We sell scientific gifts and want a sundial compass for the desk: a compass that finds north, with a sundial that then shows solar time.
Buyers live at many latitudes and will carry it from desk to garden table.

1. Volume is 1,200 a year, in batches.
2. It is a fairly premium gift. Looks and feel come first, but cost still counts. It should look like a Victorian scientific instrument.
3. The maker is a small instrument workshop. Dies and moulds will not pay at this volume, and final fitting is bench work with hand tools.
4. It works from the equator to 54° north, and the latitude can be set to within 2°.
5. It shows solar time from 5 in the morning to 7 in the evening in summer, with every hour marked. The midday shadow must reach the hour marks all year.
6. The upright part that casts the shadow stands within 1° of square to the hour scale.
7. It can be levelled on a table that is 2.5° out.
8. The compass face is at least 55 mm across, marked every 5° or finer, and visible in use. The needle turns freely all round, can be secured for carrying, and finds its place again if the instrument is turned over unsecured. Dust stays out; it need not be watertight.
9. Every setting holds by itself, without tools. Whatever sets the latitude stays put under 1 N where the fingers hold it, either way, and moves under 5 N.
10. Raised parts survive a careless 5 N push.
11. Put away, it fits a circle of 150 mm and a height of 55 mm. It weighs at most 500 g.

---

**One hour scale for every latitude**

On a flat dial the hour lines depend on latitude: the 3 o'clock line lies 39° from noon at 54° north, but only 10° from it at latitude 10°. A fixed plate with an adjustable gnomon would therefore need several scales. An equatorial plate has even hours, but the sun skims it edge-on at each equinox and lights its underside all winter. I choose a plate drawn for one latitude, 60°, and tilt it by 60° minus the user's latitude: 6° at 54° north, 60° at the equator. One scale serves everywhere.

This has a price. In midwinter the sun is above the plate for only about 2¾ hours either side of noon, wherever the user lives, and the shadow of the gnomon's edge falls on the plate for only about one hour either side. I accept that, because midday still reads all year.

The shadow edge stands at 60° to the plate and is 49.5 mm long, so its tip is 47.4 mm above the face. At midsummer noon the sun is 53.4° above the plate, and the edge's shadow ends 47.4 / tan 53.4° = 35 mm north of the tip, 37.4 mm from the plate's centre. The hour lines start at 36.4 mm, so it reaches them by 1 mm.

**Stacking it**

The bowl is 71 mm across and the hour plate 95 mm. Side by side they make 166 mm. Even with the compass face cut to 55 mm, the 150 mm limit would leave only 86 mm for the plate, so the sundial goes over the compass. The plate becomes a ring with a 72 mm opening, crossed by two curved ribs, one under the gnomon's north post and one that stops its heel, and the compass shows through. The south post stands on a tab at the rim.

The plate hinges at its north rim. A latitude arc stands up from a bracket on the east side, and the plate's face is read against its 2° ticks. Both arc and gnomon fold down over the plate. The arc has to be raised before the plate can tilt.

Three levelling screws stand on a 58 mm radius. Each is 87 mm from the line through the other two, so a 0.75 mm pitch gives 0.75 / 87 = 0.5° a turn. A 2.5° slope needs at most 4.4 mm of difference between two feet. The base is 2 mm sheet, under three threads deep at that pitch, so soldered bushes lengthen each foot's thread to 6 mm.

**A compass that can be carried**

The needle hangs by a glass vee jewel on a hardened point, with its centre of mass about 1 mm below the point, so it rights itself. The glass leaves the cap 1.1 mm of lift, while the jewel and the cone below it are 2.4 mm deep. The point cannot escape when the instrument is turned over, and the cone leads it home.

For carrying, the needle is raised off its point and pressed against the glass. A lever through the bowl's side would need an open slot for dust. Instead a flat bronze strip lies on the dial, with its eye round the pivot and its tail in a blind pocket under the bowl's wall. A thumb screw through the base lifts it 25 mm from the centre. It locks in 1.7 turns, and a shoulder stops the screw a third of a turn later, before the strip is overbent.

Case and screws are brass, which leaves the needle alone and gives the Victorian look. The pivot is hardened 420 stainless steel. That is magnetic, but a round pin on the needle's axis favours no direction.

**Settings that hold by themselves**

The plate, gnomon and posts weigh on the hinge with about 27 N mm. A clamp would let the plate drop when loose, and would not move under 5 N when tight. A plain tight hinge loses its grip after a few hundredths of wear. I put two nested pairs of 8 mm disc springs beside the knuckle, rim to rim and pressed 0.35 mm, for an estimated 184 N. At a friction coefficient of 0.2, on two faces of about 2 mm mean radius, that holds 184 × 0.2 × 2 × 2 = 147 N mm; at 0.45 it holds about 330. Two single springs would hold only 74 N mm at 0.2, and the plate would sink under (74 − 27) / 90 = 0.5 N at its free edge, half of what you ask.

The gnomon turns in two posts 5.5 mm thick. A pinch screw has no room there, since the 3.5 mm bore leaves 1 mm walls. A saw slit in the gnomon's bar instead frees a finger 0.8 mm thick, which the north post's bore bends by 0.16 mm. Its drag is about 5 N mm against 1.5 of weight. Upright, the gnomon's heel meets the wall of a groove in the plate.

The arc turns on a coiled spring pin that grips tongue and fork. I estimate 30 N mm against 3 of weight.

**Making and fitting it**

Without dies or moulds, the flat pieces are laser-cut. Base, hour plate, gnomon, arc and dial are C260 brass sheet, and the scales are engraved in the laser set-up that cuts the outline. That asks for one stock thickness per piece and webs wider than the sheet is thick. Bowl and bezel are turned from C360 tube. Levelling screws, knob, posts, nuts and bushes are turned from C360 bar. The two brackets and the hinge leaf are milled from it, with open slots and cross holes drilled in line. Visible brass is darkened in one bath after polishing and soldering; the dial is silvered and darkened.

Glass, jewel, disc springs, spring pin and M2 brass screws are bought.

Assembly starts with the bushes soldered into the base. Dial, pivot, lifter and bowl follow, then the bowl's screws and the knob from below. The needle, with cap and jewel, is hung on the pivot and closed in with glass and bezel. The arc bracket goes on. The hinge is built and peened away from the compass, then screwed down. Gnomon, posts and hour plate are joined with the heel on its stop and the blade against a square, then screwed to the hinge leaf. Arc, spring pin and levelling screws come last.

**Against the brief**

- Volume and workshop: met; no piece needs a die or mould. Cost: not costed; the workshop has to price the pieces and the bench hours before release.
- Victorian look: darkened brass with engraved scales, to be judged on a sample.
- Latitude: met, 0 to 60° with 2° ticks.
- Hours: partly missed. Every hour from 4 am to 8 pm is marked, but a low sun throws the shadow of the gnomon's edge past the plate. So 5 am and 7 pm can be read only within about three weeks of midsummer, and 4 am and 8 pm never. The half-hour marks beside noon give way to two screws. The midday shadow reaches the scale all year only if the latitude is set well: at midsummer an error of 0.8° uses up the 1 mm to spare, and you allow 2°. The shadow edge must become about 1.5 mm longer to cover that. I know no cheap cure for the early and late hours, since the gnomon's bar would have to lie much closer to the plate than its posts and heel allow. Are three weeks either side of midsummer enough for you?
- Gnomon square within 1°: met only if set at assembly. The post stems' play alone allows 0.05 mm at a 4.7 mm lever, or 0.6°, and the journals add about 0.4°.
- Levelling: met, over 3° of adjustment: each foot goes 1.5 mm further out, and about 9 mm in before the knob meets the table, against the 4.4 mm needed. There is no bubble on the instrument, so the user needs a separate level. Shall I build one in, or will you pack one with it?
- Compass: the face is 62 mm with 2° marks, seen between the ribs, and the needle is free all round, lockable and captive. Pivot friction should cost under 1°, to be tested. So is any pull from the disc springs and arc pin, since hard-rolled 301 stainless can be slightly magnetic. Dust: to be tested; there is no gasket.
- Holding: met by estimate, to be measured. Every setting holds its own weight. At the plate's free edge, 90 mm from the hinge, lifting takes 1.9 to 4.0 N and pressing down 1.3 to 3.4 N. The least is (147 − 27) / 90 = 1.3 N, and the most (330 + 27) / 90 = 4.0 N. Friction and spring load are estimates, so both forces are to be measured on the first hinge. The price is that the base must be held while the plate is raised. The instrument's 4 N act about 27 mm south of its north feet and the plate's free edge lies 77 mm south of them, so above 4 × 27 / 77 = 1.4 N of lift the south foot leaves the table.
- 5 N push: met by estimate for the gnomon, to be tested. Its weak spot is the root of the slit, which should begin to yield at about 7 N on the tip. Not shown yet for the raised arc, with its fork and pin, or for the raised plate's hinge; their stresses have to be worked out too.
- Size: met, 131 mm across the screw heads and 47 mm high with the gnomon laid down.
- Mass: met, about 410 g: base 130, bowl and bezel 90, hour plate 45, levelling screws 36, dial and glass 38, the rest 70.

The model that follows has no cure for the early and late hours, nor the longer shadow edge. Please hold its release until that edge is lengthened, the cost and the missing stresses are worked out, the hinge's grip is measured, and you have answered my questions about those hours and the level.

design.py (build123d, millimetres) builds the pieces and their assembly, and ends with product, the parts list, where each made piece names the folder of its shop programs. Its other words: bodies: what moves as one, the first standing still; joins: how the copies of a body hold; joints: a tree, each at 0 in the pose drawn; after: joints that move first; holds_by: the pair that keeps a setting, or hand, or load; stops: copies that meet at the end of a range; followers: pushed along until they touch; order: each copy with the way it comes from, and how far; show: about six seconds of the product at work; comes_out: pulls right out; yearly: how many are made in a year; spec: the ratings, loads, sizes and flows of such a product.

FILE: design.py
"""Inclining sundial compass, folded. North is +y, east is +x."""
from math import acos, copysign, cos, degrees, radians, sin, tan

from build123d import *


# Base and levelling screws
BASE_Z, BASE_T, BASE_R = 19, 2, 45
DECK = BASE_Z + BASE_T
ARM_R, ARM_END_W, ARM_TAPER, ARM_BLEND, ARM_CORNER = 65, 18, 7, 14, 1
FOOT_R, FOOT_ANGLES = 58, (270, 30, 150)
FOOT_D, FOOT_PITCH, FOOT_L, FOOT_TIP_R = 6, 0.75, 22.5, 2.5
NECK_D, NECK_H, HEAD_D, HEAD_H = 9.5, 3, 15, 3.5
RELIEF_D, RELIEF_W = 5, 1.2  # thread relief under the shoulder
FLUTES, FLUTE_D, FLUTE_R, GROOVE_W = 40, 1, 7.6, 0.5  # the coarse knurl is milled, so its roots are round
SCREW_D, SCREW_PITCH, SCREW_L, SHORT_SCREW_L, SCREW_HOLE = 2, 0.4, 5, 4, 2.4  # ISO 1207 M2
SCREW_HEAD_D, SCREW_HEAD_H, SCREW_SLOT = 3.8, 1.4, 0.5
SUNK_HEAD_H, SINK_D = 1.2, 4.4  # ISO 2009 M2: their cones square the hinge bracket to north
LINE_W, LINE_DEPTH = 0.3, 0.3  # engraving
ROPE_R, ROPE_PITCH = 1.1, 1.5  # each strand of the engraved rope is a half circle
EDGE = 0.3  # chamfer on turned ends

# Compass
BOWL_R, BOWL_IN, BOWL_H = 35.5, 31.5, 14
WALL_R = (BOWL_R + BOWL_IN) / 2
BOWL_SCREWS, BOWL_TAP = (90, 200, 340), 5.5  # uneven, so that the bowl fits one way only
BEZEL_D, BEZEL_PITCH, BEZEL_H, BEZEL_ROUND = 68, 0.5, 2.5, 1  # threaded M68 x 0.5, with a turn to spare for the glass's thickness
GLASS_D, GLASS_T, SEAT_D = 67, 2, 67.5
SEAT_H = BOWL_H - BEZEL_H - GLASS_T
KEY_ANGLE, KEY_W, KEY_DEPTH = 55, 2, 0.8  # two slots in the bezel for a flat key
STRIP_T, DIAL_R, DIAL_RINGS = 0.8, 31.2, (15, 20, 25, 29)
DIAL_MARKS = {  # how many, first angle, from and to radius, width at each end
    "degrees": (180, 0, *DIAL_RINGS[2:], LINE_W, LINE_W), "tens": (36, 0, *DIAL_RINGS[1:3], LINE_W, LINE_W),
    "star": (8, 0, 3, 13.5, 1.5, LINE_W), "half points": (8, 22.5, 3, DIAL_RINGS[0], LINE_W, LINE_W),
    "north": (1, 90, 15.5, 19.5, 3, LINE_W)}
DIAL_TOP = DECK + STRIP_T
PIVOT_D, PIVOT_TIGHT, PIVOT_H, POINT_L, POINT_R, COLLAR_D, COLLAR_H = 2, 0.02, 6.5, 4, 0.05, 3, 1
CAP_D, CAP_H = 5.5, 2.6
THROAT_D, THROAT_L, CONE_ANGLE = 1.1, 0.1, 60  # one steep cone leads the point back into the jewel
SPIGOT_D, FLARE_D, FLARE_H = 4.2, 5, 0.4
JEWEL_D, JEWEL_H, JEWEL_GAP, VEE_ANGLE, VEE_DEPTH, VEE_R = 2, 1.5, 0.05, 80, 0.7, 0.1
NEEDLE_Z, NEEDLE_T, NEEDLE_L, NEEDLE_W, NEEDLE_TIP, HUB_D, HEADING = 26.3, 0.5, 51, 4.5, 1.4, 7, -31
DIP = 0.3  # the south arm is this much longer, to balance the magnetic dip
JEWEL_Z = DIAL_TOP + PIVOT_H - VEE_DEPTH - NEEDLE_Z
CAP_PLAY = DECK + SEAT_H - (NEEDLE_Z + NEEDLE_T + CAP_H)

# Needle lifter: a strip with its tail in a pocket under the bowl's wall, raised by a thumb screw under the base
LIFTER_ANGLE, LIFTER_W = 217, 4.5
LIFTER_L, TAIL_R, EYE_D, EYE_HOLE = 34, 1.6, 6, 3.6
POCKET_L, POCKET_W, POCKET_H, TAB_L = 34.3, 5, 2.1, 33  # the tail is free to 16 degrees
KNOB_R, KNOB_D, KNOB_PITCH, KNOB_STEM, KNOB_TIP_R = 25, 4, 0.7, 7.25, 1.8  # M4
KNOB_Z = DIAL_TOP - KNOB_STEM
KNOB_RELIEF_D, KNOB_NECK_D, KNOB_NECK_H = 3, 7.5, 2
KNOB_LOCK, LIFTER_LOCK = 620, 6.6  # degrees of knob and lifter until the cap lies against the glass
ROCK_R = BOWL_IN + (POCKET_H - 2 * STRIP_T) / tan(radians(LIFTER_LOCK))  # where the raised lifter's slope meets the dial's plane

# Tapped bushes, soldered into the base from below: thread, hole in the base, spigot length, flange across, flange high
FOOT_BUSH, KNOB_BUSH, SOLDER_GAP = (FOOT_D, 8, BASE_T, 9.5, 4), (KNOB_D, 6, BASE_T, KNOB_NECK_D, 3), 0.1

# Hour plate
PLATE_Z, PLATE_T, PLATE_R, PLATE_IN = 38.5, 1.5, 47.5, 36
FACE = PLATE_Z + PLATE_T
RIB_Y, RIB_BLEND, RIB_BORDER, RIB_PLAIN = 38.5, 0.6, 0.8, 3  # the ribs' middles stay plain for post and heel
RIBS = ((RIB_Y, 22, 5.3), (-RIB_Y, 31.5, 5.8))  # centre, outer radius, width
PADS = {19: (6, 7, 1.5), -10: (8.5, 8.5, 1), -33.5: (8.5, 10.5, 0.5)}  # under the posts and the heel; y: width, length, corner
LEAF_HOLE, STEM_HOLE = 2.1, 3.1  # drilled close in one set-up with the stop, to keep hinge and gnomon true to the noon line
NOTCH_R, NOTCH_Y = 43.7, (-11.5, 7.5)
HOUR_RINGS, HOUR_START, SCALE_END = (37.6, 43.2, 46.7), 36.4, 160
TRACK_R, TRACK_MARK, TRACK_STEP, DASH_R, DASH_L = 45.4, 1, 2.75, 44.2, 1.5
ARROW_TIP, ARROW_L, ARROW_W = 39, 1.5, 0.9

# Gnomon and posts
POST_Y, POST_D, POST_H, AXIS_H, JOURNAL_D, JOURNAL_L = (19, -33), 5.5, 7, 4.5, 3.5, 4
POST_STEM = FACE - DECK - BOWL_H  # the south stem rests on the bezel
STEM_D, STEM_PITCH, RUN_OUT, JOURNAL_PLAY = 3, 0.5, 1.1, 0.06  # M3
THUMB_D, THUMB_H = 6.5, 3  # knurled rim of the post nuts, drawn plain
FINGER_T, SLIT_W, SLIT_L, SAW_D = 0.8, 0.4, 12, 40  # a sawn slit frees a spring finger under the north journal
TIP_L, TIP_TAPER, LOBE_R = 1.5, 17, 0.5  # two lobes at the finger's tip are drawn free: the post's bore bends it in 0.16
BLADE_T, BAR_W, GNOMON_POSE = 3, 3.8, 14
GNOMON_RANGE = (-4 - GNOMON_POSE, 90 - GNOMON_POSE)  # from its tip on the plate to its heel on the stop
BAR_Y = (POST_Y[0] - POST_D / 2, POST_Y[1] + POST_D / 2)
BAR_END, GNOMON_Z = BAR_Y[0] + JOURNAL_L, FACE + AXIS_H
STYLE, STYLE_Y = 60, -22.5  # shadow edge: angle to the plate, start on the bar's axis
STYLE_L = 49.5
STOP_W, STOP_DEPTH = 5, 0.9  # the heel swings freely into a groove across the south rib, whose west wall stops the blade square
HEEL_X, HEEL_Y, GNOMON_TIP = 5, (-15, -7), (-41.5, 4)
SCROLL = [(-29.5, -0.5), (-28.5, 2), (-27, 4), (-24, 4.5), (-22.5, 2.5), (-19.5, -0.5), (-15, 1), (-8, 5), (0, 5)]
PIERCING = [(-19.5, -6), (-16.5, -4), (-13.5, -3), (-8, 1), (-3.5, -4), (-BAR_W / 2, -4), (-BAR_W / 2, -17)]

# Plate hinge
HINGE_Y, HINGE_W = 43, 18.5
HINGE_Z, HINGE_T, KNUCKLE_W, HINGE_OPEN = 31, 6, 8, 110
HINGE_FOOT, HINGE_FOOT_T, HINGE_SCREWS = 10, 3, [(x, 38.5) for x in (-6.5, 6.5)]
LEAF_W, LEAF_D, LEAF_T, LEAF_SCREWS = 20.5, 10, 3, [(x, 40.5) for x in (-6.5, 6.5)]
HINGE_SLOT, HINGE_PIN_D, PIN_PLAY, PIN_HEAD = 4.3, 3, 0.1, 0.4  # the pin is peened into countersinks
DISC_D, DISC_HOLE, DISC_T, DISC_FREE, DISC_PRESSED = 8, 3.2, 0.3, 0.55, 0.375
DISC_GAP = 2 * (DISC_PRESSED + DISC_T)  # two nested pairs of disc springs, rim to rim, are pressed 0.35 here and push the knuckle on the east cheek with 180 N

# Latitude arc
ARC_X, ARC_Y, ARC_Z = 46.5, -3, FACE + BLADE_T / 2 + 0.3
ARC_CENTRE, ARC_R, ARC_W, ARC_TIP, ARC_TIP_R = (5, 39.5), 45, 10, 41.5, 4  # from the middle of the pin
ARC_RING, ARC_SPAN, ARC_ROPE = 42, (181, 259), (36.7, 183, 255)
TENS_R, TONGUE_TICKS = 38.2, (40, 41.5)
BLADE_SCALE, TONGUE_SCALE = range(0, 56, 2), range(56, STYLE + 1, 2)  # latitudes: 0 by the tip, 60 on the tongue
TONGUE_W, TONGUE_L, SHOULDER, CHEEK_TOP, ARC_PIN_D = 4.5, 4, 2, 1.95, 1.5
ARC_RANGE = (-0.4, 92)  # from its tip on the plate to its shoulders on the cheeks
FORK_DEPTH, FORK_R, FORK_PLAY = 6.8, 1.1, 0.1
ARC_PIN_TIGHT, ARC_PIN_BORE = 0.04, 0.9  # the pin's coiled strip is drawn as one tube, nearly closed to its holes
ARC_FOOT, ARC_FOOT_W, ARC_FOOT_T, ARC_WAIST, WAIST_R = 11, 18, 2, (6, 5), 3.5
ARC_SCREWS = [(41, ARC_Y + y) for y in (-6.5, 6.5)]

ON = (Align.CENTER, Align.CENTER, Align.MIN)
UNDER = (Align.CENTER, Align.CENTER, Align.MAX)
OUTWARD = (Align.MIN, Align.CENTER)


def polar(r, angle):
    return r * cos(radians(angle)), r * sin(radians(angle))


def band(x0, x1, y0, y1):
    return [(x0, y0), (x1, y0), (x1, y1), (x0, y1)]


def corners_on(sketch, r):
    """Where arms or ribs meet the circle of radius r."""
    return [v for v in sketch.vertices() if abs(Vector(v).length - r) < 0.01 and abs(v.Y) > 1]


def crossing(start, way, centre, r):
    """Where a line from start leaves the circle of radius r about centre."""
    along = (Vector(centre) - start).dot(way)
    return start + way * (along + (r ** 2 - (Vector(centre) - start).length ** 2 + along ** 2) ** 0.5)


def shadow(hours, r):
    """Where the shadow crosses radius r of the plate: tan A = sin(style) x tan(15 deg x hours from noon)."""
    h = radians(15 * hours)
    side = 0 if hours % 6 == 0 else copysign(BLADE_T / 2, sin(2 * h))  # which of the blade's two edges casts it
    foot = Vector(side, STYLE_Y - AXIS_H / tan(radians(STYLE)))
    return crossing(foot, Vector(sin(radians(STYLE)) * sin(h), cos(h)).normalized(), (0, 0), r)


def level(latitude, r):
    """Where the plate's face crosses radius r of the upright arc, set for that latitude."""
    tilt = STYLE - latitude
    start = Vector(ARC_Z - HINGE_Z, HINGE_Y - ARC_Y) + Vector(polar(FACE - HINGE_Z, 180 - tilt))
    return crossing(start, Vector(polar(1, 270 - tilt)), ARC_CENTRE, r)


def stroke(a, b, w0=LINE_W, w1=LINE_W):
    """Corners of an engraved mark from a to b."""
    side = (b - a).normalized().cross(Vector(0, 0, 1)) / 2
    return [a + side * w0, b + side * w1, b - side * w1, a - side * w0]


def strands(r, start, end):
    """The angles at which a rope's strands stand along an arc."""
    n = round(radians(end - start) * r / ROPE_PITCH)
    return [start + (end - start) * k / n for k in range(n + 1)]


def along_rib(y, r, clear, to):
    """Two arcs on a rib, from clear beside the noon line to the plate's circle of radius to, each as (radius, start, end, centre)."""
    middle, near, far = copysign(90, -y), degrees(clear / r), degrees(acos((y ** 2 + r ** 2 - to ** 2) / (2 * abs(y) * r)))
    return [(r, middle - far, middle - near, (0, y)), (r, middle + near, middle + far, (0, y))]


def arrow(hours):
    """Shaft and head of a half hour's mark, each as (from, to, width, width)."""
    tip, tail = shadow(hours, ARROW_TIP), shadow(hours, HOUR_RINGS[1])
    return [(tip, tail, LINE_W, LINE_W), (tip, tip + (tail - tip).normalized() * ARROW_L, LINE_W, ARROW_W)]


# Hours and latitudes are spaced by the sun, not evenly as ornament, and each mark lies along its shadow
HOURS = [(shadow(h, HOUR_START), shadow(h, HOUR_RINGS[1]), 2 * LINE_W, 2 * LINE_W) for h in range(-8, 9)]
HALF_HOURS = [mark for h in range(-9, 9) if h not in (-1, 0) for mark in arrow(h + 0.5)]  # the leaf screws take the two beside noon
PLATE_LINES = [*[(r, 90 - SCALE_END, 90 + SCALE_END) for r in HOUR_RINGS],
               *[arc for y, r, width in RIBS for inset in (RIB_BORDER, width - RIB_BORDER) for arc in along_rib(y, r - inset, RIB_PLAIN, HOUR_RINGS[0])]]
RIB_ROPES = [arc for y, r, width in RIBS for arc in along_rib(y, r - width / 2, RIB_PLAIN + ROPE_R, PLATE_IN)]
TRACK = [a for a in (90 + k * TRACK_STEP for k in range(-56, 57))
         if abs(a) > 90 or not NOTCH_Y[0] - 1 < polar(TRACK_R, a)[1] < NOTCH_Y[1] + 1]
ARC_MARKS = [(level(n, inner if n % 10 else TENS_R), level(n, outer))
             for latitudes, (inner, outer) in ((BLADE_SCALE, (ARC_RING, ARC_R - 0.4)), (TONGUE_SCALE, TONGUE_TICKS)) for n in latitudes]
KNOB_AT, UNDER_SCREWS = polar(KNOB_R, LIFTER_ANGLE), [polar(WALL_R, a) for a in BOWL_SCREWS]
BASE_HOLES = [*[(polar(FOOT_R, a), FOOT_BUSH[1]) for a in FOOT_ANGLES], (KNOB_AT, KNOB_BUSH[1]), *[(p, SCREW_HOLE) for p in UNDER_SCREWS]]


def ring(r, start=0, end=360, centre=(0, 0)):
    """An engraved circle or arc."""
    with BuildPart() as line:
        with BuildSketch(Plane.XZ.rotated((0, 0, start))):
            with Locations((r, -LINE_DEPTH / 2)):
                Rectangle(LINE_W, LINE_DEPTH)
        revolve(revolution_arc=end - start)
    return Pos(centre) * line.part


def rope(r, start, end, centre):
    strand = ring(ROPE_R, 0, 180, (r, 0))
    return [Location(centre, a) * strand for a in strands(r, start, end)]


def strip(length, width):
    """The lifter's arm, or the room for it, from the centre outward."""
    with BuildSketch() as outline:
        RectangleRounded(length, width, TAIL_R, align=OUTWARD)
    return outline.sketch


def make_base():
    with BuildPart() as base:
        with BuildSketch() as plan:
            with PolarLocations(0, 3, FOOT_ANGLES[0] - 90):
                Trapezoid(ARM_END_W + 2 * ARM_R * tan(radians(ARM_TAPER)), ARM_R + 1, 90 - ARM_TAPER, align=(Align.CENTER, Align.MIN))
            Circle(ARM_R, mode=Mode.INTERSECT)
            fillet(plan.vertices().sort_by_distance((0, 0, 0))[-6:], ARM_CORNER)
            Circle(BASE_R)
            fillet(corners_on(plan, BASE_R), ARM_BLEND)
            for at, d in [*BASE_HOLES, *[(p, SCREW_D) for p in ARC_SCREWS], ((0, 0), PIVOT_D)]:
                with Locations(at):
                    Circle(d / 2, mode=Mode.SUBTRACT)
        extrude(amount=BASE_T)
        with Locations([Location((*p, 0), (180, 0, 0)) for p in HINGE_SCREWS]):
            CounterSinkHole(SCREW_HOLE / 2, SINK_D / 2, counter_sink_angle=90)
    return base.part


def make_bush(thread_d, hole_d, spigot_l, flange_d, flange_h):
    with BuildPart() as bush:
        Cylinder(flange_d / 2, flange_h, align=ON)
        Cylinder((hole_d - SOLDER_GAP) / 2, spigot_l, align=UNDER)
        Hole(thread_d / 2)
    return bush.part


def make_foot_bush():
    return make_bush(*FOOT_BUSH)


def make_knob_bush():
    """Its flange stops the knob, so that this cannot overbend the lifter."""
    return make_bush(*KNOB_BUSH)


def make_levelling_screw():
    with BuildPart() as screw:
        Cylinder(FOOT_D / 2, FOOT_L - RELIEF_W, align=ON)
        fillet(screw.edges().sort_by(Axis.Z)[0], FOOT_TIP_R)
        with Locations((0, 0, FOOT_L)):
            Cylinder(RELIEF_D / 2, RELIEF_W, align=UNDER)
            Cylinder(NECK_D / 2, NECK_H, align=ON)
        with BuildSketch(Plane.XY.offset(FOOT_L + NECK_H)):
            Circle(HEAD_D / 2)
            with PolarLocations(FLUTE_R, FLUTES):
                Circle(FLUTE_D / 2, mode=Mode.SUBTRACT)
        extrude(amount=HEAD_H)
        with BuildSketch(Plane.XZ):
            with Locations((HEAD_D / 2, FOOT_L + NECK_H + HEAD_H / 2)):
                Rectangle(2 * GROOVE_W, GROOVE_W)
        revolve(mode=Mode.SUBTRACT)
    return screw.part


def make_bowl():
    with BuildPart() as bowl:
        Cylinder(BOWL_R, BOWL_H, align=ON)
        for d, z in ((2 * BOWL_IN, 0), (SEAT_D, SEAT_H), (BEZEL_D, BOWL_H - BEZEL_H - BEZEL_PITCH)):
            with Locations((0, 0, z)):
                Cylinder(d / 2, BOWL_H, align=ON, mode=Mode.SUBTRACT)
        chamfer(bowl.edges().group_by(Axis.Z)[-1], EDGE)
        with Locations(UNDER_SCREWS):
            Cylinder(SCREW_D / 2, BOWL_TAP, align=ON, mode=Mode.SUBTRACT)
        extrude(Rot(Z=LIFTER_ANGLE) * strip(POCKET_L, POCKET_W), POCKET_H, mode=Mode.SUBTRACT)
    return bowl.part


def make_bezel():
    with BuildPart() as bezel:
        Cylinder(BEZEL_D / 2, BEZEL_H, align=ON)
        chamfer(bezel.edges().filter_by(GeomType.CIRCLE), EDGE)
        Hole(BOWL_IN)
        fillet(bezel.edges().group_by(Axis.Z)[-1].sort_by(SortBy.RADIUS)[0], BEZEL_ROUND)
        with Locations((0, 0, BEZEL_H)):
            Box(2 * BEZEL_D, KEY_W, KEY_DEPTH, rotation=(0, 0, KEY_ANGLE), align=UNDER, mode=Mode.SUBTRACT)
    return bezel.part


def make_glass():
    with BuildPart() as glass:
        Cylinder(GLASS_D / 2, GLASS_T, align=ON)
    return glass.part


def make_dial():
    with BuildPart() as dial:
        with BuildSketch():
            Circle(DIAL_R)
            Rectangle(TAB_L, POCKET_W - 0.3, rotation=LIFTER_ANGLE, align=OUTWARD)  # keys north and bears the lifter
            Circle(PIVOT_D / 2 + 0.1, mode=Mode.SUBTRACT)
            with Locations(KNOB_AT):
                Circle(KNOB_D / 2 + 0.3, mode=Mode.SUBTRACT)
        extrude(amount=-STRIP_T)
        add([ring(r) for r in DIAL_RINGS], mode=Mode.SUBTRACT)
        with BuildSketch():
            for count, first, r0, r1, w0, w1 in DIAL_MARKS.values():
                with PolarLocations(0, count, first):
                    Polygon(stroke(Vector(r0, 0), Vector(r1, 0), w0, w1), align=None)
        extrude(amount=-LINE_DEPTH, mode=Mode.SUBTRACT)
    return dial.part


def make_pivot():
    with BuildPart() as pivot:
        Cylinder((PIVOT_D + PIVOT_TIGHT) / 2, STRIP_T + BASE_T, align=UNDER)
        chamfer(pivot.edges().sort_by(Axis.Z)[0], EDGE)
        with BuildSketch(Plane.XZ):
            with BuildLine():
                point = CenterArc((0, PIVOT_H - POINT_R), POINT_R, 0, 90)
                Polyline(point @ 1, (0, 0), (COLLAR_D / 2, 0), (COLLAR_D / 2, COLLAR_H), (PIVOT_D / 2, COLLAR_H), (PIVOT_D / 2, PIVOT_H - POINT_L), point @ 0)
            make_face()
        revolve()
    return pivot.part


def make_needle():
    with BuildPart() as needle:
        with BuildSketch():
            north = (NEEDLE_L - NEEDLE_TIP) / 2
            for end in (north, -north - DIP):
                Polygon(stroke(Vector(0, 0), Vector(0, end), NEEDLE_W, NEEDLE_TIP), align=None)
                with Locations((0, end)):
                    Circle(NEEDLE_TIP / 2)
            Circle(HUB_D / 2)
            Circle(SPIGOT_D / 2 + 0.05, mode=Mode.SUBTRACT)
        extrude(amount=NEEDLE_T)
    return needle.part


def make_needle_cap(flare_d=FLARE_D, flare_h=FLARE_H):
    top, throat, seat = NEEDLE_T + CAP_H, JEWEL_Z - THROAT_L, (JEWEL_D + JEWEL_GAP) / 2
    mouth = THROAT_D / 2 + (throat + flare_h) * tan(radians(CONE_ANGLE / 2))
    with BuildPart() as cap:
        with BuildSketch(Plane.XZ) as half:
            Polygon((mouth, -flare_h), (SPIGOT_D / 2, -flare_h), (SPIGOT_D / 2, NEEDLE_T), (CAP_D / 2, NEEDLE_T), (CAP_D / 2, top),
                    (seat, top), (seat, JEWEL_Z), (THROAT_D / 2, JEWEL_Z), (THROAT_D / 2, throat), align=None)
            fillet(half.vertices().group_by(Axis.Y)[-1].sort_by(Axis.X)[-1], CAP_H / 2)
            Polygon(band(mouth, flare_d / 2, -flare_h, 0), align=None)  # staked under the needle
        revolve()
    return cap.part


def make_jewel():
    """A glass vee jewel, rounded at the bottom to twice the point's radius."""
    with BuildPart() as jewel:
        with BuildSketch(Plane.XZ):
            with BuildLine():
                bottom = CenterArc((0, VEE_DEPTH - VEE_R), VEE_R, 90, VEE_ANGLE / 2 - 90)
                mouth = (bottom @ 1).X + (bottom @ 1).Y * tan(radians(VEE_ANGLE / 2))
                Polyline(bottom @ 1, (mouth, 0), (JEWEL_D / 2, 0), (JEWEL_D / 2, JEWEL_H), (0, JEWEL_H), bottom @ 0)
            make_face()
        revolve()
    return jewel.part


def make_lifter():
    with BuildPart() as lifter:
        with BuildSketch():
            add(strip(LIFTER_L, LIFTER_W))
            Circle(EYE_D / 2)
            Circle(EYE_HOLE / 2, mode=Mode.SUBTRACT)
        extrude(amount=STRIP_T)
    return lifter.part

def make_lifter_knob():
    with BuildPart() as knob:
        with Locations((0, 0, RELIEF_W)):
            Cylinder(KNOB_D / 2, KNOB_STEM - RELIEF_W, align=ON)
        fillet(knob.edges().sort_by(Axis.Z)[-1], KNOB_TIP_R)
        Cylinder(KNOB_RELIEF_D / 2, RELIEF_W, align=ON)
        Cylinder(KNOB_NECK_D / 2, KNOB_NECK_H, align=UNDER)
        with Locations((0, 0, -KNOB_NECK_H)):
            Cylinder(HEAD_D / 2, HEAD_H, align=UNDER)  # its knurl is drawn plain
        chamfer(knob.edges().sort_by(Axis.Z)[0], EDGE)
    return knob.part

def make_hour_plate(finished=True):
    """Not finished: the cut outline, without holes, groove or engraving."""
    with BuildPart() as plate:
        with BuildSketch(mode=Mode.PRIVATE) as openings:
            Circle(PLATE_IN)
            with BuildSketch(mode=Mode.SUBTRACT):
                for y, r, width in RIBS:
                    with Locations((0, y)):
                        Circle(r)
                        Circle(r - width, mode=Mode.SUBTRACT)
                for y, pad in PADS.items():
                    with Locations((0, y)):
                        RectangleRounded(*pad)
            fillet(corners_on(openings, PLATE_IN), RIB_BLEND)
        with BuildSketch():
            Circle(PLATE_R)
            Polygon(band(PLATE_IN, PLATE_R + 1, *NOTCH_Y), align=None, mode=Mode.SUBTRACT)
            Circle(NOTCH_R)
            add(openings.sketch, mode=Mode.SUBTRACT)
        extrude(amount=-PLATE_T)
        if finished:
            with Locations(LEAF_SCREWS):
                Hole(LEAF_HOLE / 2)
            with Locations([(0, y) for y in POST_Y]):
                Hole(STEM_HOLE / 2)
            add([ring(*line) for line in PLATE_LINES] + [strand for arc in RIB_ROPES for strand in rope(*arc)], mode=Mode.SUBTRACT)
            with BuildSketch():
                for mark in HOURS + HALF_HOURS:
                    Polygon(stroke(*mark), align=None)
                for r, size in ((TRACK_R, (TRACK_MARK, TRACK_MARK)), (DASH_R, (LINE_W, DASH_L))):
                    with Locations([Location(polar(r, a), a) for a in TRACK]):
                        Rectangle(*size)
            extrude(amount=-LINE_DEPTH, mode=Mode.SUBTRACT)
            with BuildSketch():
                Polygon(band(-BLADE_T / 2, STOP_W - BLADE_T / 2, HEEL_Y[0], 0), align=None)
            extrude(amount=-STOP_DEPTH, mode=Mode.SUBTRACT)
    return plate.part


def journal_tip():
    """Section of the north journal's end: its round runs out into the finger's two lobes."""
    r = (JOURNAL_D - JOURNAL_PLAY) / 2
    x = (r - BLADE_T / 2 * sin(radians(TIP_TAPER))) / cos(radians(TIP_TAPER))
    with BuildSketch() as tip:
        with BuildLine():
            back = CenterArc((0, 0), r, -TIP_TAPER, 180 + 2 * TIP_TAPER)
            Polyline(back @ 1, (-x, -BLADE_T / 2), (x, -BLADE_T / 2), back @ 0)
        make_face()
        fillet(tip.vertices().group_by(Axis.Y)[0], LOBE_R)
    return tip.sketch


def make_gnomon(stock=0):
    """With stock: the blank, whose bar has square ends and whose heel is that much longer."""
    with BuildPart() as gnomon:
        with BuildSketch():
            with BuildLine():
                edge = PolarLine((0, STYLE_Y), STYLE_L, 90 + STYLE)
                Polyline(edge @ 1, GNOMON_TIP, SCROLL[0])
                for k in range(0, len(SCROLL) - 1, 2):
                    ThreePointArc(SCROLL[k:k + 3])
                Line(SCROLL[-1], edge @ 0)
            make_face()
            with BuildLine():
                ThreePointArc(PIERCING[:3])
                ThreePointArc(PIERCING[2:5])
                Polyline(*PIERCING[4:], PIERCING[0])
            make_face(mode=Mode.SUBTRACT)
            past = JOURNAL_L if stock else 0
            Polygon(band(-BAR_W / 2, BAR_W / 2, BAR_Y[1] - past, BAR_Y[0] + past), align=None)
            Polygon(band(0, HEEL_X + stock, *HEEL_Y), align=None)
        extrude(amount=BLADE_T / 2, both=True)
        if not stock:
            with Locations(Location((0, BAR_END - TIP_L, 0), (90, 0, 0))):
                Cylinder((JOURNAL_D - JOURNAL_PLAY) / 2, BAR_END - TIP_L - BAR_Y[1] + JOURNAL_L, align=ON)
            extrude(Plane.XZ.offset(-BAR_END) * journal_tip(), TIP_L)
            ends = gnomon.edges().group_by(Axis.Y)
            chamfer(ends[0] + ends[-1], EDGE)
            with Locations((0, BAR_END - SLIT_L + SAW_D / 2, FINGER_T - BLADE_T / 2)):
                Cylinder(SAW_D / 2, SLIT_W, align=ON, mode=Mode.SUBTRACT)
            Box(2 * PLATE_R, 2 * PLATE_R, BLADE_T, mode=Mode.INTERSECT)
    return gnomon.part


def make_post():
    with BuildPart() as post:
        Cylinder(POST_D / 2, POST_H, align=ON)
        chamfer(post.edges().sort_by(Axis.Z)[-1], EDGE)
        Cylinder(STEM_D / 2, POST_STEM, align=UNDER)
        chamfer(post.edges().sort_by(Axis.Z)[0], EDGE)
        with Locations(Location((0, 0, AXIS_H), (90, 0, 0))):
            Hole(JOURNAL_D / 2)
    return post.part


def make_post_nut():
    with BuildPart() as nut:
        Cylinder(THUMB_D / 2, THUMB_H, align=UNDER)
        chamfer(nut.edges().sort_by(Axis.Z)[-1], EDGE)
        Hole(STEM_D / 2)
    return nut.part


def make_hinge_pin(play=PIN_PLAY):
    """Without play: its hole, countersunk at both ends."""
    r, end = (HINGE_PIN_D - play) / 2, HINGE_W / 2
    with BuildPart() as pin:
        with BuildSketch(Plane.XZ):
            Polygon((0, 0), (r, 0), (r, end - play / 2 - PIN_HEAD), (HINGE_PIN_D / 2 + PIN_HEAD, end), (0, end), align=None)
            mirror(about=Plane.XZ)
        revolve()
    return pin.part


def make_hinge_bracket():
    floor, r = DECK - HINGE_Z, HINGE_T / 2
    with BuildPart() as bracket:
        with BuildSketch(Plane.YZ):
            Circle(r)
            Polygon(band(-r, r, floor, 0), align=None)
            Polygon(band(r - HINGE_FOOT, r, floor, floor + HINGE_FOOT_T), align=None)
        extrude(amount=HINGE_W / 2, both=True)
        with Locations((-DISC_GAP / 2, 0, 0)):
            Box(KNUCKLE_W + DISC_GAP, HINGE_T + 1, 2 * HINGE_SLOT, mode=Mode.SUBTRACT)
        with Locations([(x, y - HINGE_Y) for x, y in HINGE_SCREWS]):
            Hole(SCREW_D / 2)
        add(make_hinge_pin(play=0), rotation=(0, 90, 0), mode=Mode.SUBTRACT)
    return bracket.part


def make_hinge_leaf():
    top, r = PLATE_Z - HINGE_Z, HINGE_T / 2
    with BuildPart() as leaf:
        with BuildSketch(Plane.YZ):
            Polygon(band(r - LEAF_D, r, top - LEAF_T, top), align=None)
        extrude(amount=LEAF_W / 2, both=True)
        with BuildSketch(Plane.YZ):
            Polygon(band(-r, r, 0, top), align=None)
            Circle(r)
            Circle(HINGE_PIN_D / 2, mode=Mode.SUBTRACT)
        extrude(amount=KNUCKLE_W / 2, both=True)
        with Locations([(x, y - HINGE_Y) for x, y in LEAF_SCREWS]):
            Hole(SCREW_D / 2)
    return leaf.part


def make_disc_spring():
    """Drawn pressed, with its rim on z = 0."""
    with BuildPart() as disc:
        with BuildSketch(Plane.XZ):
            Polygon((DISC_D / 2, 0), (DISC_D / 2, DISC_T), (DISC_HOLE / 2, DISC_PRESSED), (DISC_HOLE / 2, DISC_PRESSED - DISC_T), align=None)
        revolve()
    return disc.part


def arc_bracket_outline():
    floor = DECK - ARC_Z
    with BuildSketch() as outline:
        Polygon((0, floor), (ARC_FOOT_W / 2, floor), (ARC_FOOT_W / 2, floor + ARC_FOOT_T), (ARC_WAIST[0], floor + ARC_WAIST[1]),
                (ARC_W / 2, SHOULDER - FORK_DEPTH), (ARC_W / 2, CHEEK_TOP), (0, CHEEK_TOP), align=None)
        fillet(outline.vertices().sort_by(Axis.X)[-3], WAIST_R)
        mirror(about=Plane.YZ)
    return outline.sketch


def make_arc_bracket():
    with BuildPart() as bracket:
        with BuildSketch(Plane.YZ):
            add(arc_bracket_outline())
            with Locations((0, SHOULDER)):
                RectangleRounded(TONGUE_W + FORK_PLAY, 2 * FORK_DEPTH, FORK_R, mode=Mode.SUBTRACT)
        extrude(amount=BLADE_T / 2, both=True)
        fillet(bracket.edges().filter_by(Axis.Y).group_by(Axis.Z)[-1].group_by(Axis.X)[0], SHOULDER)  # the square outer edge stops the arc just past upright
        with BuildSketch(Plane.XY.offset(DECK - ARC_Z)):
            Polygon(band(BLADE_T / 2 - ARC_FOOT, 0, -ARC_FOOT_W / 2, ARC_FOOT_W / 2), align=None)
            with Locations([(x - ARC_X, y - ARC_Y) for x, y in ARC_SCREWS]):
                Circle(SCREW_HOLE / 2, mode=Mode.SUBTRACT)
        extrude(amount=ARC_FOOT_T)
        Cylinder(ARC_PIN_D / 2, ARC_W, rotation=(90, 0, 0), mode=Mode.SUBTRACT)
    return bracket.part


def make_latitude_arc(stock=0):
    """With stock: the blank, before the tongue is milled."""
    with BuildPart() as arc:
        with BuildSketch() as plan:
            with Locations(ARC_CENTRE):
                Circle(ARC_R)
                Circle(ARC_R - ARC_W, mode=Mode.SUBTRACT)
            Polygon(band(-ARC_R, stock - SHOULDER, -ARC_W, ARC_TIP), align=None, mode=Mode.INTERSECT)
            fillet(plan.vertices().group_by(Axis.Y)[-1], ARC_TIP_R)
            Polygon(band(-SHOULDER, TONGUE_L, -TONGUE_W / 2 - stock, TONGUE_W / 2 + stock), align=None)
            chamfer(plan.vertices().group_by(Axis.X)[-1], 1)
        extrude(amount=BLADE_T / 2, both=True)
        Cylinder(ARC_PIN_D / 2, TONGUE_W, rotation=(90, 0, 0), mode=Mode.SUBTRACT)
        add([Pos(Z=BLADE_T / 2) * line for line in (ring(ARC_RING, *ARC_SPAN, ARC_CENTRE), *rope(*ARC_ROPE, ARC_CENTRE))], mode=Mode.SUBTRACT)
        with BuildSketch(Plane.XY.offset(BLADE_T / 2)):
            for ends in ARC_MARKS:
                Polygon(stroke(*ends), align=None)
        extrude(amount=-LINE_DEPTH, mode=Mode.SUBTRACT)
    return arc.part


def make_arc_pin():
    """ISO 8750 coiled spring pin: 1.7 across when free, so it springs against cheeks and tongue."""
    with BuildPart() as pin:
        Cylinder((ARC_PIN_D + ARC_PIN_TIGHT) / 2, ARC_W)
        chamfer(pin.edges().filter_by(GeomType.CIRCLE), EDGE / 2)
        Hole(ARC_PIN_BORE / 2)
    return pin.part


def make_screw(length=SCREW_L):
    """ISO 1207 M2, in brass so that it leaves the needle alone."""
    with BuildPart() as screw:
        Cylinder(SCREW_HEAD_D / 2, SCREW_HEAD_H, align=ON)
        fillet(screw.edges().sort_by(Axis.Z)[-1], EDGE)
        with Locations((0, 0, SCREW_HEAD_H)):
            Box(SINK_D, SCREW_SLOT, SCREW_HEAD_H, mode=Mode.SUBTRACT)
        Cylinder(SCREW_D / 2, length, align=UNDER)
    return screw.part


def make_sunk_screw():
    """ISO 2009 M2, brass."""
    with BuildPart() as screw:
        Cylinder(SCREW_HEAD_D / 2, SUNK_HEAD_H, align=UNDER)
        chamfer(screw.edges().sort_by(Axis.Z)[0], (SCREW_HEAD_D - SCREW_D) / 2)
        Cylinder(SCREW_D / 2, SCREW_L, align=UNDER)
        Box(SINK_D, SCREW_SLOT, 2 * SCREW_SLOT, mode=Mode.SUBTRACT)
    return screw.part


if __name__ == "__main__":
    foot, post, nut, screw = make_levelling_screw(), make_post(), make_post_nut(), make_screw()
    hinge, fork = Location((0, HINGE_Y, HINGE_Z)), Location((ARC_X, ARC_Y, ARC_Z))
    assembly = Compound(children=[
        Location((0, 0, BASE_Z)) * make_base(),  # Base-1
        *[Location((*polar(FOOT_R, a), BASE_Z), (180, 0, 0)) * make_foot_bush() for a in FOOT_ANGLES],  # Foot bush
        Location((*KNOB_AT, BASE_Z), (180, 0, 0)) * make_knob_bush(),  # Knob bush-1
        *[Location(polar(FOOT_R, a)) * foot for a in FOOT_ANGLES],  # Levelling screw
        Location((0, 0, DIAL_TOP)) * make_dial(),  # Dial-1
        Location((0, 0, DIAL_TOP)) * make_pivot(),  # Pivot-1
        Location((0, 0, DIAL_TOP), LIFTER_ANGLE) * make_lifter(),  # Lifter-1
        Location((*KNOB_AT, KNOB_Z)) * make_lifter_knob(),  # Lifter knob-1
        Location((0, 0, DECK)) * make_bowl(),  # Bowl-1
        Location((0, 0, NEEDLE_Z), HEADING) * make_needle(),  # Needle-1
        Location((0, 0, NEEDLE_Z)) * make_needle_cap(),  # Needle cap-1
        Location((0, 0, NEEDLE_Z + JEWEL_Z)) * make_jewel(),  # Jewel-1
        Location((0, 0, DECK + SEAT_H)) * make_glass(),  # Glass-1
        Location((0, 0, DECK + SEAT_H + GLASS_T)) * make_bezel(),  # Bezel-1
        hinge * make_hinge_bracket(),  # Hinge bracket-1
        hinge * make_hinge_leaf(),  # Hinge leaf-1
        hinge * Rot(0, 90, 0) * make_hinge_pin(),  # Hinge pin-1
        *[hinge * Location((-(KNUCKLE_W + DISC_GAP) / 2, 0, 0), (0, a, 0)) * Pos(Z=z) * make_disc_spring()
          for a, z in ((90, DISC_T), (90, 0), (-90, 0), (-90, DISC_T))],  # Disc spring
        Location((0, 0, FACE)) * make_hour_plate(),  # Hour plate-1
        Location((0, 0, GNOMON_Z), (0, GNOMON_POSE, 0)) * make_gnomon(),  # Gnomon-1
        *[Location((0, y, FACE)) * post for y in POST_Y],  # Post
        *[Location((0, y, PLATE_Z)) * nut for y in POST_Y],  # Post nut
        fork * make_arc_bracket(),  # Arc bracket-1
        fork * make_latitude_arc(),  # Latitude arc-1
        fork * Rot(90, 0, 0) * make_arc_pin(),  # Arc pin-1
        *[Location((*p, BASE_Z), (180, 0, 0)) * screw for p in UNDER_SCREWS],  # Screw
        *[Location((*p, BASE_Z), (180, 0, 0)) * make_sunk_screw() for p in HINGE_SCREWS],  # Sunk screw
        *[Location((*p, DECK + ARC_FOOT_T), 30) * make_screw(SHORT_SCREW_L) for p in ARC_SCREWS],  # Short screw
        *[Location((*p, FACE), slot) * screw for p, slot in zip(LEAF_SCREWS, (40, -45))],  # Screw
    ])


# The sheet is half hard. The patina is no plating: the brass is darkened in one bath, after polishing and soldering
SHEET, BAR, PATINA = "brass C260", "brass C360", "antique bronze"


def made(name, material, finish=PATINA, **more):
    return {name: {"folder": name.lower().replace(" ", "_"), "material": material, "finish": finish, **more}}


def thread(male, d, pitch, z0, z1, at=(0, 0)):
    return {"male": male, "d": d, "pitch": pitch, "from": [*at, z0], "to": [*at, z1]}


def put(*copies, way=(0, 0, 1), travel=30):
    return {"put": list(copies), "from": list(way), "travel": travel}


BELOW, EAST, NORTH, SOUTH = (0, 0, -1), (1, 0, 0), (0, 1, 0), (0, -1, 0)
FOOT_BUSHES = [f"Foot bush-{k}" for k in (1, 2, 3)]
product = {
    "name": "Inclining sundial compass",
    "yearly": 1200,
    "pieces": {
        **made("Base", SHEET, threads=[thread(False, SCREW_D, SCREW_PITCH, 0, BASE_T, p) for p in ARC_SCREWS]),
        **made("Foot bush", BAR, threads=[thread(False, FOOT_D, FOOT_PITCH, -FOOT_BUSH[2], FOOT_BUSH[4])]),
        **made("Knob bush", BAR, threads=[thread(False, KNOB_D, KNOB_PITCH, -KNOB_BUSH[2], KNOB_BUSH[4])]),
        **made("Levelling screw", BAR, threads=[thread(True, FOOT_D, FOOT_PITCH, FOOT_TIP_R, FOOT_L - RELIEF_W)]),
        **made("Dial", SHEET, "#584c50 silver"),  # silvered and darkened: nickel would drag the needle
        **made("Pivot", "stainless steel 420", "stainless steel"),
        **made("Lifter", "phosphor bronze"),
        **made("Lifter knob", BAR, threads=[thread(True, KNOB_D, KNOB_PITCH, RELIEF_W, KNOB_STEM - KNOB_TIP_R)]),
        **made("Bowl", BAR, threads=[thread(False, BEZEL_D, BEZEL_PITCH, BOWL_H, BOWL_H - BEZEL_H - BEZEL_PITCH),
                                     *[thread(False, SCREW_D, SCREW_PITCH, 0, BOWL_TAP, polar(WALL_R, a)) for a in BOWL_SCREWS]]),
        **made("Needle", "spring steel", "nickel"),  # magnetised once its cap is staked in
        **made("Needle cap", SHEET, set=True),  # rod of the sheet's alloy, which bears staking
        **made("Bezel", BAR, threads=[thread(True, BEZEL_D, BEZEL_PITCH, EDGE, BEZEL_H - EDGE)]),
        **made("Hinge bracket", BAR, threads=[thread(False, SCREW_D, SCREW_PITCH, DECK - HINGE_Z, DECK - HINGE_Z + HINGE_FOOT_T, (x, y - HINGE_Y)) for x, y in HINGE_SCREWS]),
        **made("Hinge leaf", BAR, threads=[thread(False, SCREW_D, SCREW_PITCH, PLATE_Z - HINGE_Z, PLATE_Z - HINGE_Z - LEAF_T, (x, y - HINGE_Y)) for x, y in LEAF_SCREWS]),
        **made("Hinge pin", SHEET, set=True),
        **made("Hour plate", SHEET),
        **made("Gnomon", SHEET),
        **made("Post", BAR, threads=[thread(True, STEM_D, STEM_PITCH, -POST_STEM, -RUN_OUT)]),
        **made("Post nut", BAR, threads=[thread(False, STEM_D, STEM_PITCH, -THUMB_H, 0)]),
        **made("Arc bracket", BAR),
        **made("Latitude arc", SHEET),
        "Arc pin": {"bought": f"coiled spring pin ISO 8750 {ARC_PIN_D} x {ARC_W}, A2", "material": "stainless spring steel 301", "finish": "stainless steel", "grams": 0.09},
        "Glass": {"bought": f"glass disc {GLASS_D} x {GLASS_T}", "material": "glass", "finish": "clear", "grams": 18},
        "Jewel": {"bought": f"glass vee jewel {JEWEL_D} x {JEWEL_H}, R{VEE_R}", "material": "glass", "finish": "clear", "grams": 0.01},
        "Disc spring": {"bought": f"disc spring {DISC_D} x {DISC_HOLE} x {DISC_T}, {DISC_FREE} high, 1.4310", "material": "stainless spring steel 301",
                        "finish": "stainless steel", "grams": 0.1},
        "Sunk screw": {"bought": f"slotted countersunk screw ISO 2009 M2x{SCREW_L}, brass", "material": "brass", "finish": PATINA, "grams": 0.15,
                       "threads": [thread(True, SCREW_D, SCREW_PITCH, -SUNK_HEAD_H, -SCREW_L)]},
        **{name: {"bought": f"slotted cheese head screw ISO 1207 M2x{length}, brass", "material": "brass", "finish": PATINA, "grams": 0.25,
                  "threads": [thread(True, SCREW_D, SCREW_PITCH, 0, -length)]} for name, length in (("Screw", SCREW_L), ("Short screw", SHORT_SCREW_L))},
    },
    "bodies": {
        "base": ["Base-1"],
        "plate": ["Hour plate-1", "Hinge leaf-1", "Post-1", "Post-2", "Post nut-1", "Post nut-2", "Screw-4", "Screw-5"],
        "gnomon": ["Gnomon-1"], "arc": ["Latitude arc-1"], "needle": ["Needle-1", "Needle cap-1", "Jewel-1"],
        "lifter": ["Lifter-1"], "knob": ["Lifter knob-1"],
        **{f"foot {k}": [f"Levelling screw-{k}"] for k in (1, 2, 3)},
    },
    "joins": [["Pivot-1", "Base-1", "press"], ["Needle cap-1", "Needle-1", "stake"],
              ["Jewel-1", "Needle cap-1", "glue"], ["Hinge pin-1", "Hinge bracket-1", "stake"], ["Arc pin-1", "Arc bracket-1", "press"],
              *[[bush, "Base-1", "solder"] for bush in (*FOOT_BUSHES, "Knob bush-1")]],  # soft solder

    "joints": [
        # The spring pin grips the tongue, and the two cheeks over a greater length
        {"name": "arc", "type": "hinge", "on": "base", "moves": "arc", "at": [ARC_X, ARC_Y, ARC_Z], "axis": [0, 1, 0], "range": ARC_RANGE,
         "holds_by": ["Arc pin-1", "Latitude arc-1"]},
        # The disc springs press the knuckle on the east cheek
        {"name": "tilt", "type": "hinge", "on": "base", "moves": "plate", "at": [0, HINGE_Y, HINGE_Z], "axis": [-1, 0, 0], "range": [0, HINGE_OPEN],
         "after": {"arc": 90}, "holds_by": ["Disc spring-1", "Hinge leaf-1"]},
        # The spring finger holds it at any angle, and upright against the stop
        {"name": "gnomon", "type": "hinge", "on": "plate", "moves": "gnomon", "at": [0, 0, GNOMON_Z], "axis": [0, 1, 0],
         "range": GNOMON_RANGE, "holds_by": ["Gnomon-1", "Post-1"]},
        # The earth's field turns it; it hangs on a point, and so also rocks 8 degrees each way
        {"name": "needle", "type": "turn-slide", "on": "base", "moves": "needle", "at": [0, 0, DIAL_TOP + PIVOT_H], "axis": [0, 0, 1],
         "range": {"slide": [0, CAP_PLAY]}},
        # It has no pin: its tail rises to the pocket's roof and rocks under it, and the pivot in its eye keeps it there
        {"name": "lifter", "type": "hinge", "on": "base", "moves": "lifter", "at": [*polar(ROCK_R, LIFTER_ANGLE), DIAL_TOP],
         "axis": [*polar(1, LIFTER_ANGLE + 90), 0], "range": [0, LIFTER_LOCK]},
        # Past the lock it turns a third of a turn more and springs the lifter's arm, until its shoulder lies on the bush
        {"name": "knob", "type": "screw", "on": "base", "moves": "knob", "at": [*KNOB_AT, BASE_Z], "axis": [0, 0, 1],
         "pitch": KNOB_PITCH, "range": [360 * (BASE_Z - KNOB_BUSH[4] - KNOB_STEM - KNOB_Z) / KNOB_PITCH, KNOB_LOCK], "comes_out": True},
        *[{"name": f"level {k}", "type": "screw", "on": "base", "moves": f"foot {k}", "at": [*polar(FOOT_R, a), DECK], "axis": [0, 0, 1],
           "pitch": FOOT_PITCH, "range": [360 * (DECK - FOOT_L) / FOOT_PITCH, 360 * DECK / FOOT_PITCH], "comes_out": True}
          for k, a in enumerate(FOOT_ANGLES, 1)],
    ],
    "stops": [{"joint": "arc", "at": ARC_RANGE[0], "between": ["Latitude arc-1", "Hour plate-1"]},
              {"joint": "arc", "at": ARC_RANGE[1], "between": ["Latitude arc-1", "Arc bracket-1"]},
              {"joint": "tilt", "at": 0, "between": ["Post-2", "Bezel-1"]},
              {"joint": "tilt", "at": HINGE_OPEN, "between": ["Hinge leaf-1", "Hinge bracket-1"]},
              {"joint": "gnomon", "at": GNOMON_RANGE[0], "between": ["Gnomon-1", "Hour plate-1"]},
              {"joint": "gnomon", "at": GNOMON_RANGE[1], "between": ["Gnomon-1", "Hour plate-1"]},
              {"joint": "needle.slide", "at": CAP_PLAY, "between": ["Needle cap-1", "Glass-1"]}],
    "followers": [{"joint": "lifter", "between": ["Lifter-1", "Lifter knob-1"], "toward": -1},
                  {"joint": "needle.slide", "between": ["Needle cap-1", "Lifter-1"], "toward": -1}],
    "order": [
        {"put": ["Base-1"]}, put(*FOOT_BUSHES, "Knob bush-1", way=BELOW),
        put("Dial-1"), put("Pivot-1"), put("Lifter-1"), put("Bowl-1"),
        put("Screw-1", "Screw-2", "Screw-3", way=BELOW), put("Lifter knob-1", way=BELOW),
        {"group": "needle", "steps": [{"put": ["Needle-1"]}, put("Needle cap-1"), put("Jewel-1")]},
        put("@needle"), put("Glass-1"), put("Bezel-1"),
        put("Arc bracket-1"), put("Short screw-1", "Short screw-2"),
        # Rim to rim the springs are thinner at their edge than the gap, and wedge themselves in
        {"group": "springs", "steps": [{"put": ["Disc spring-4"]}, *[put(f"Disc spring-{k}", way=EAST) for k in (3, 2, 1)]]},
        {"group": "hinge", "steps": [{"put": ["Hinge bracket-1"]}, put("Hinge leaf-1"), put("@springs", way=NORTH), put("Hinge pin-1", way=EAST)]},
        put("@hinge"), put("Sunk screw-1", "Sunk screw-2", way=BELOW),
        {"group": "sundial", "steps": [{"put": ["Gnomon-1"]}, put("Post-1", way=NORTH), put("Post-2", way=SOUTH),
                                       put("Hour plate-1", way=BELOW), put("Post nut-1", "Post nut-2", way=BELOW)]},
        put("@sundial"), put("Screw-4", "Screw-5"), put("Latitude arc-1"), put("Arc pin-1", way=SOUTH),  # squeezed in with parallel pliers
        put("Levelling screw-1", "Levelling screw-2", "Levelling screw-3"),
    ],
    "show": [{"move": {"level 1": 360, "knob": KNOB_LOCK}, "seconds": 0.7},
             {"move": {"level 1": 0, "knob": 0}, "seconds": 0.7},
             {"move": {"arc": 90, "needle.turn": 50}, "seconds": 1.2},
             {"move": {"gnomon": 90 - GNOMON_POSE, "needle.turn": 20}, "seconds": 1.2},
             {"move": {"tilt": STYLE, "needle.turn": -HEADING}, "seconds": 1.4},
             {"move": {"tilt": STYLE - 30}, "seconds": 1}],
    "spec": {"grams": 412},
}
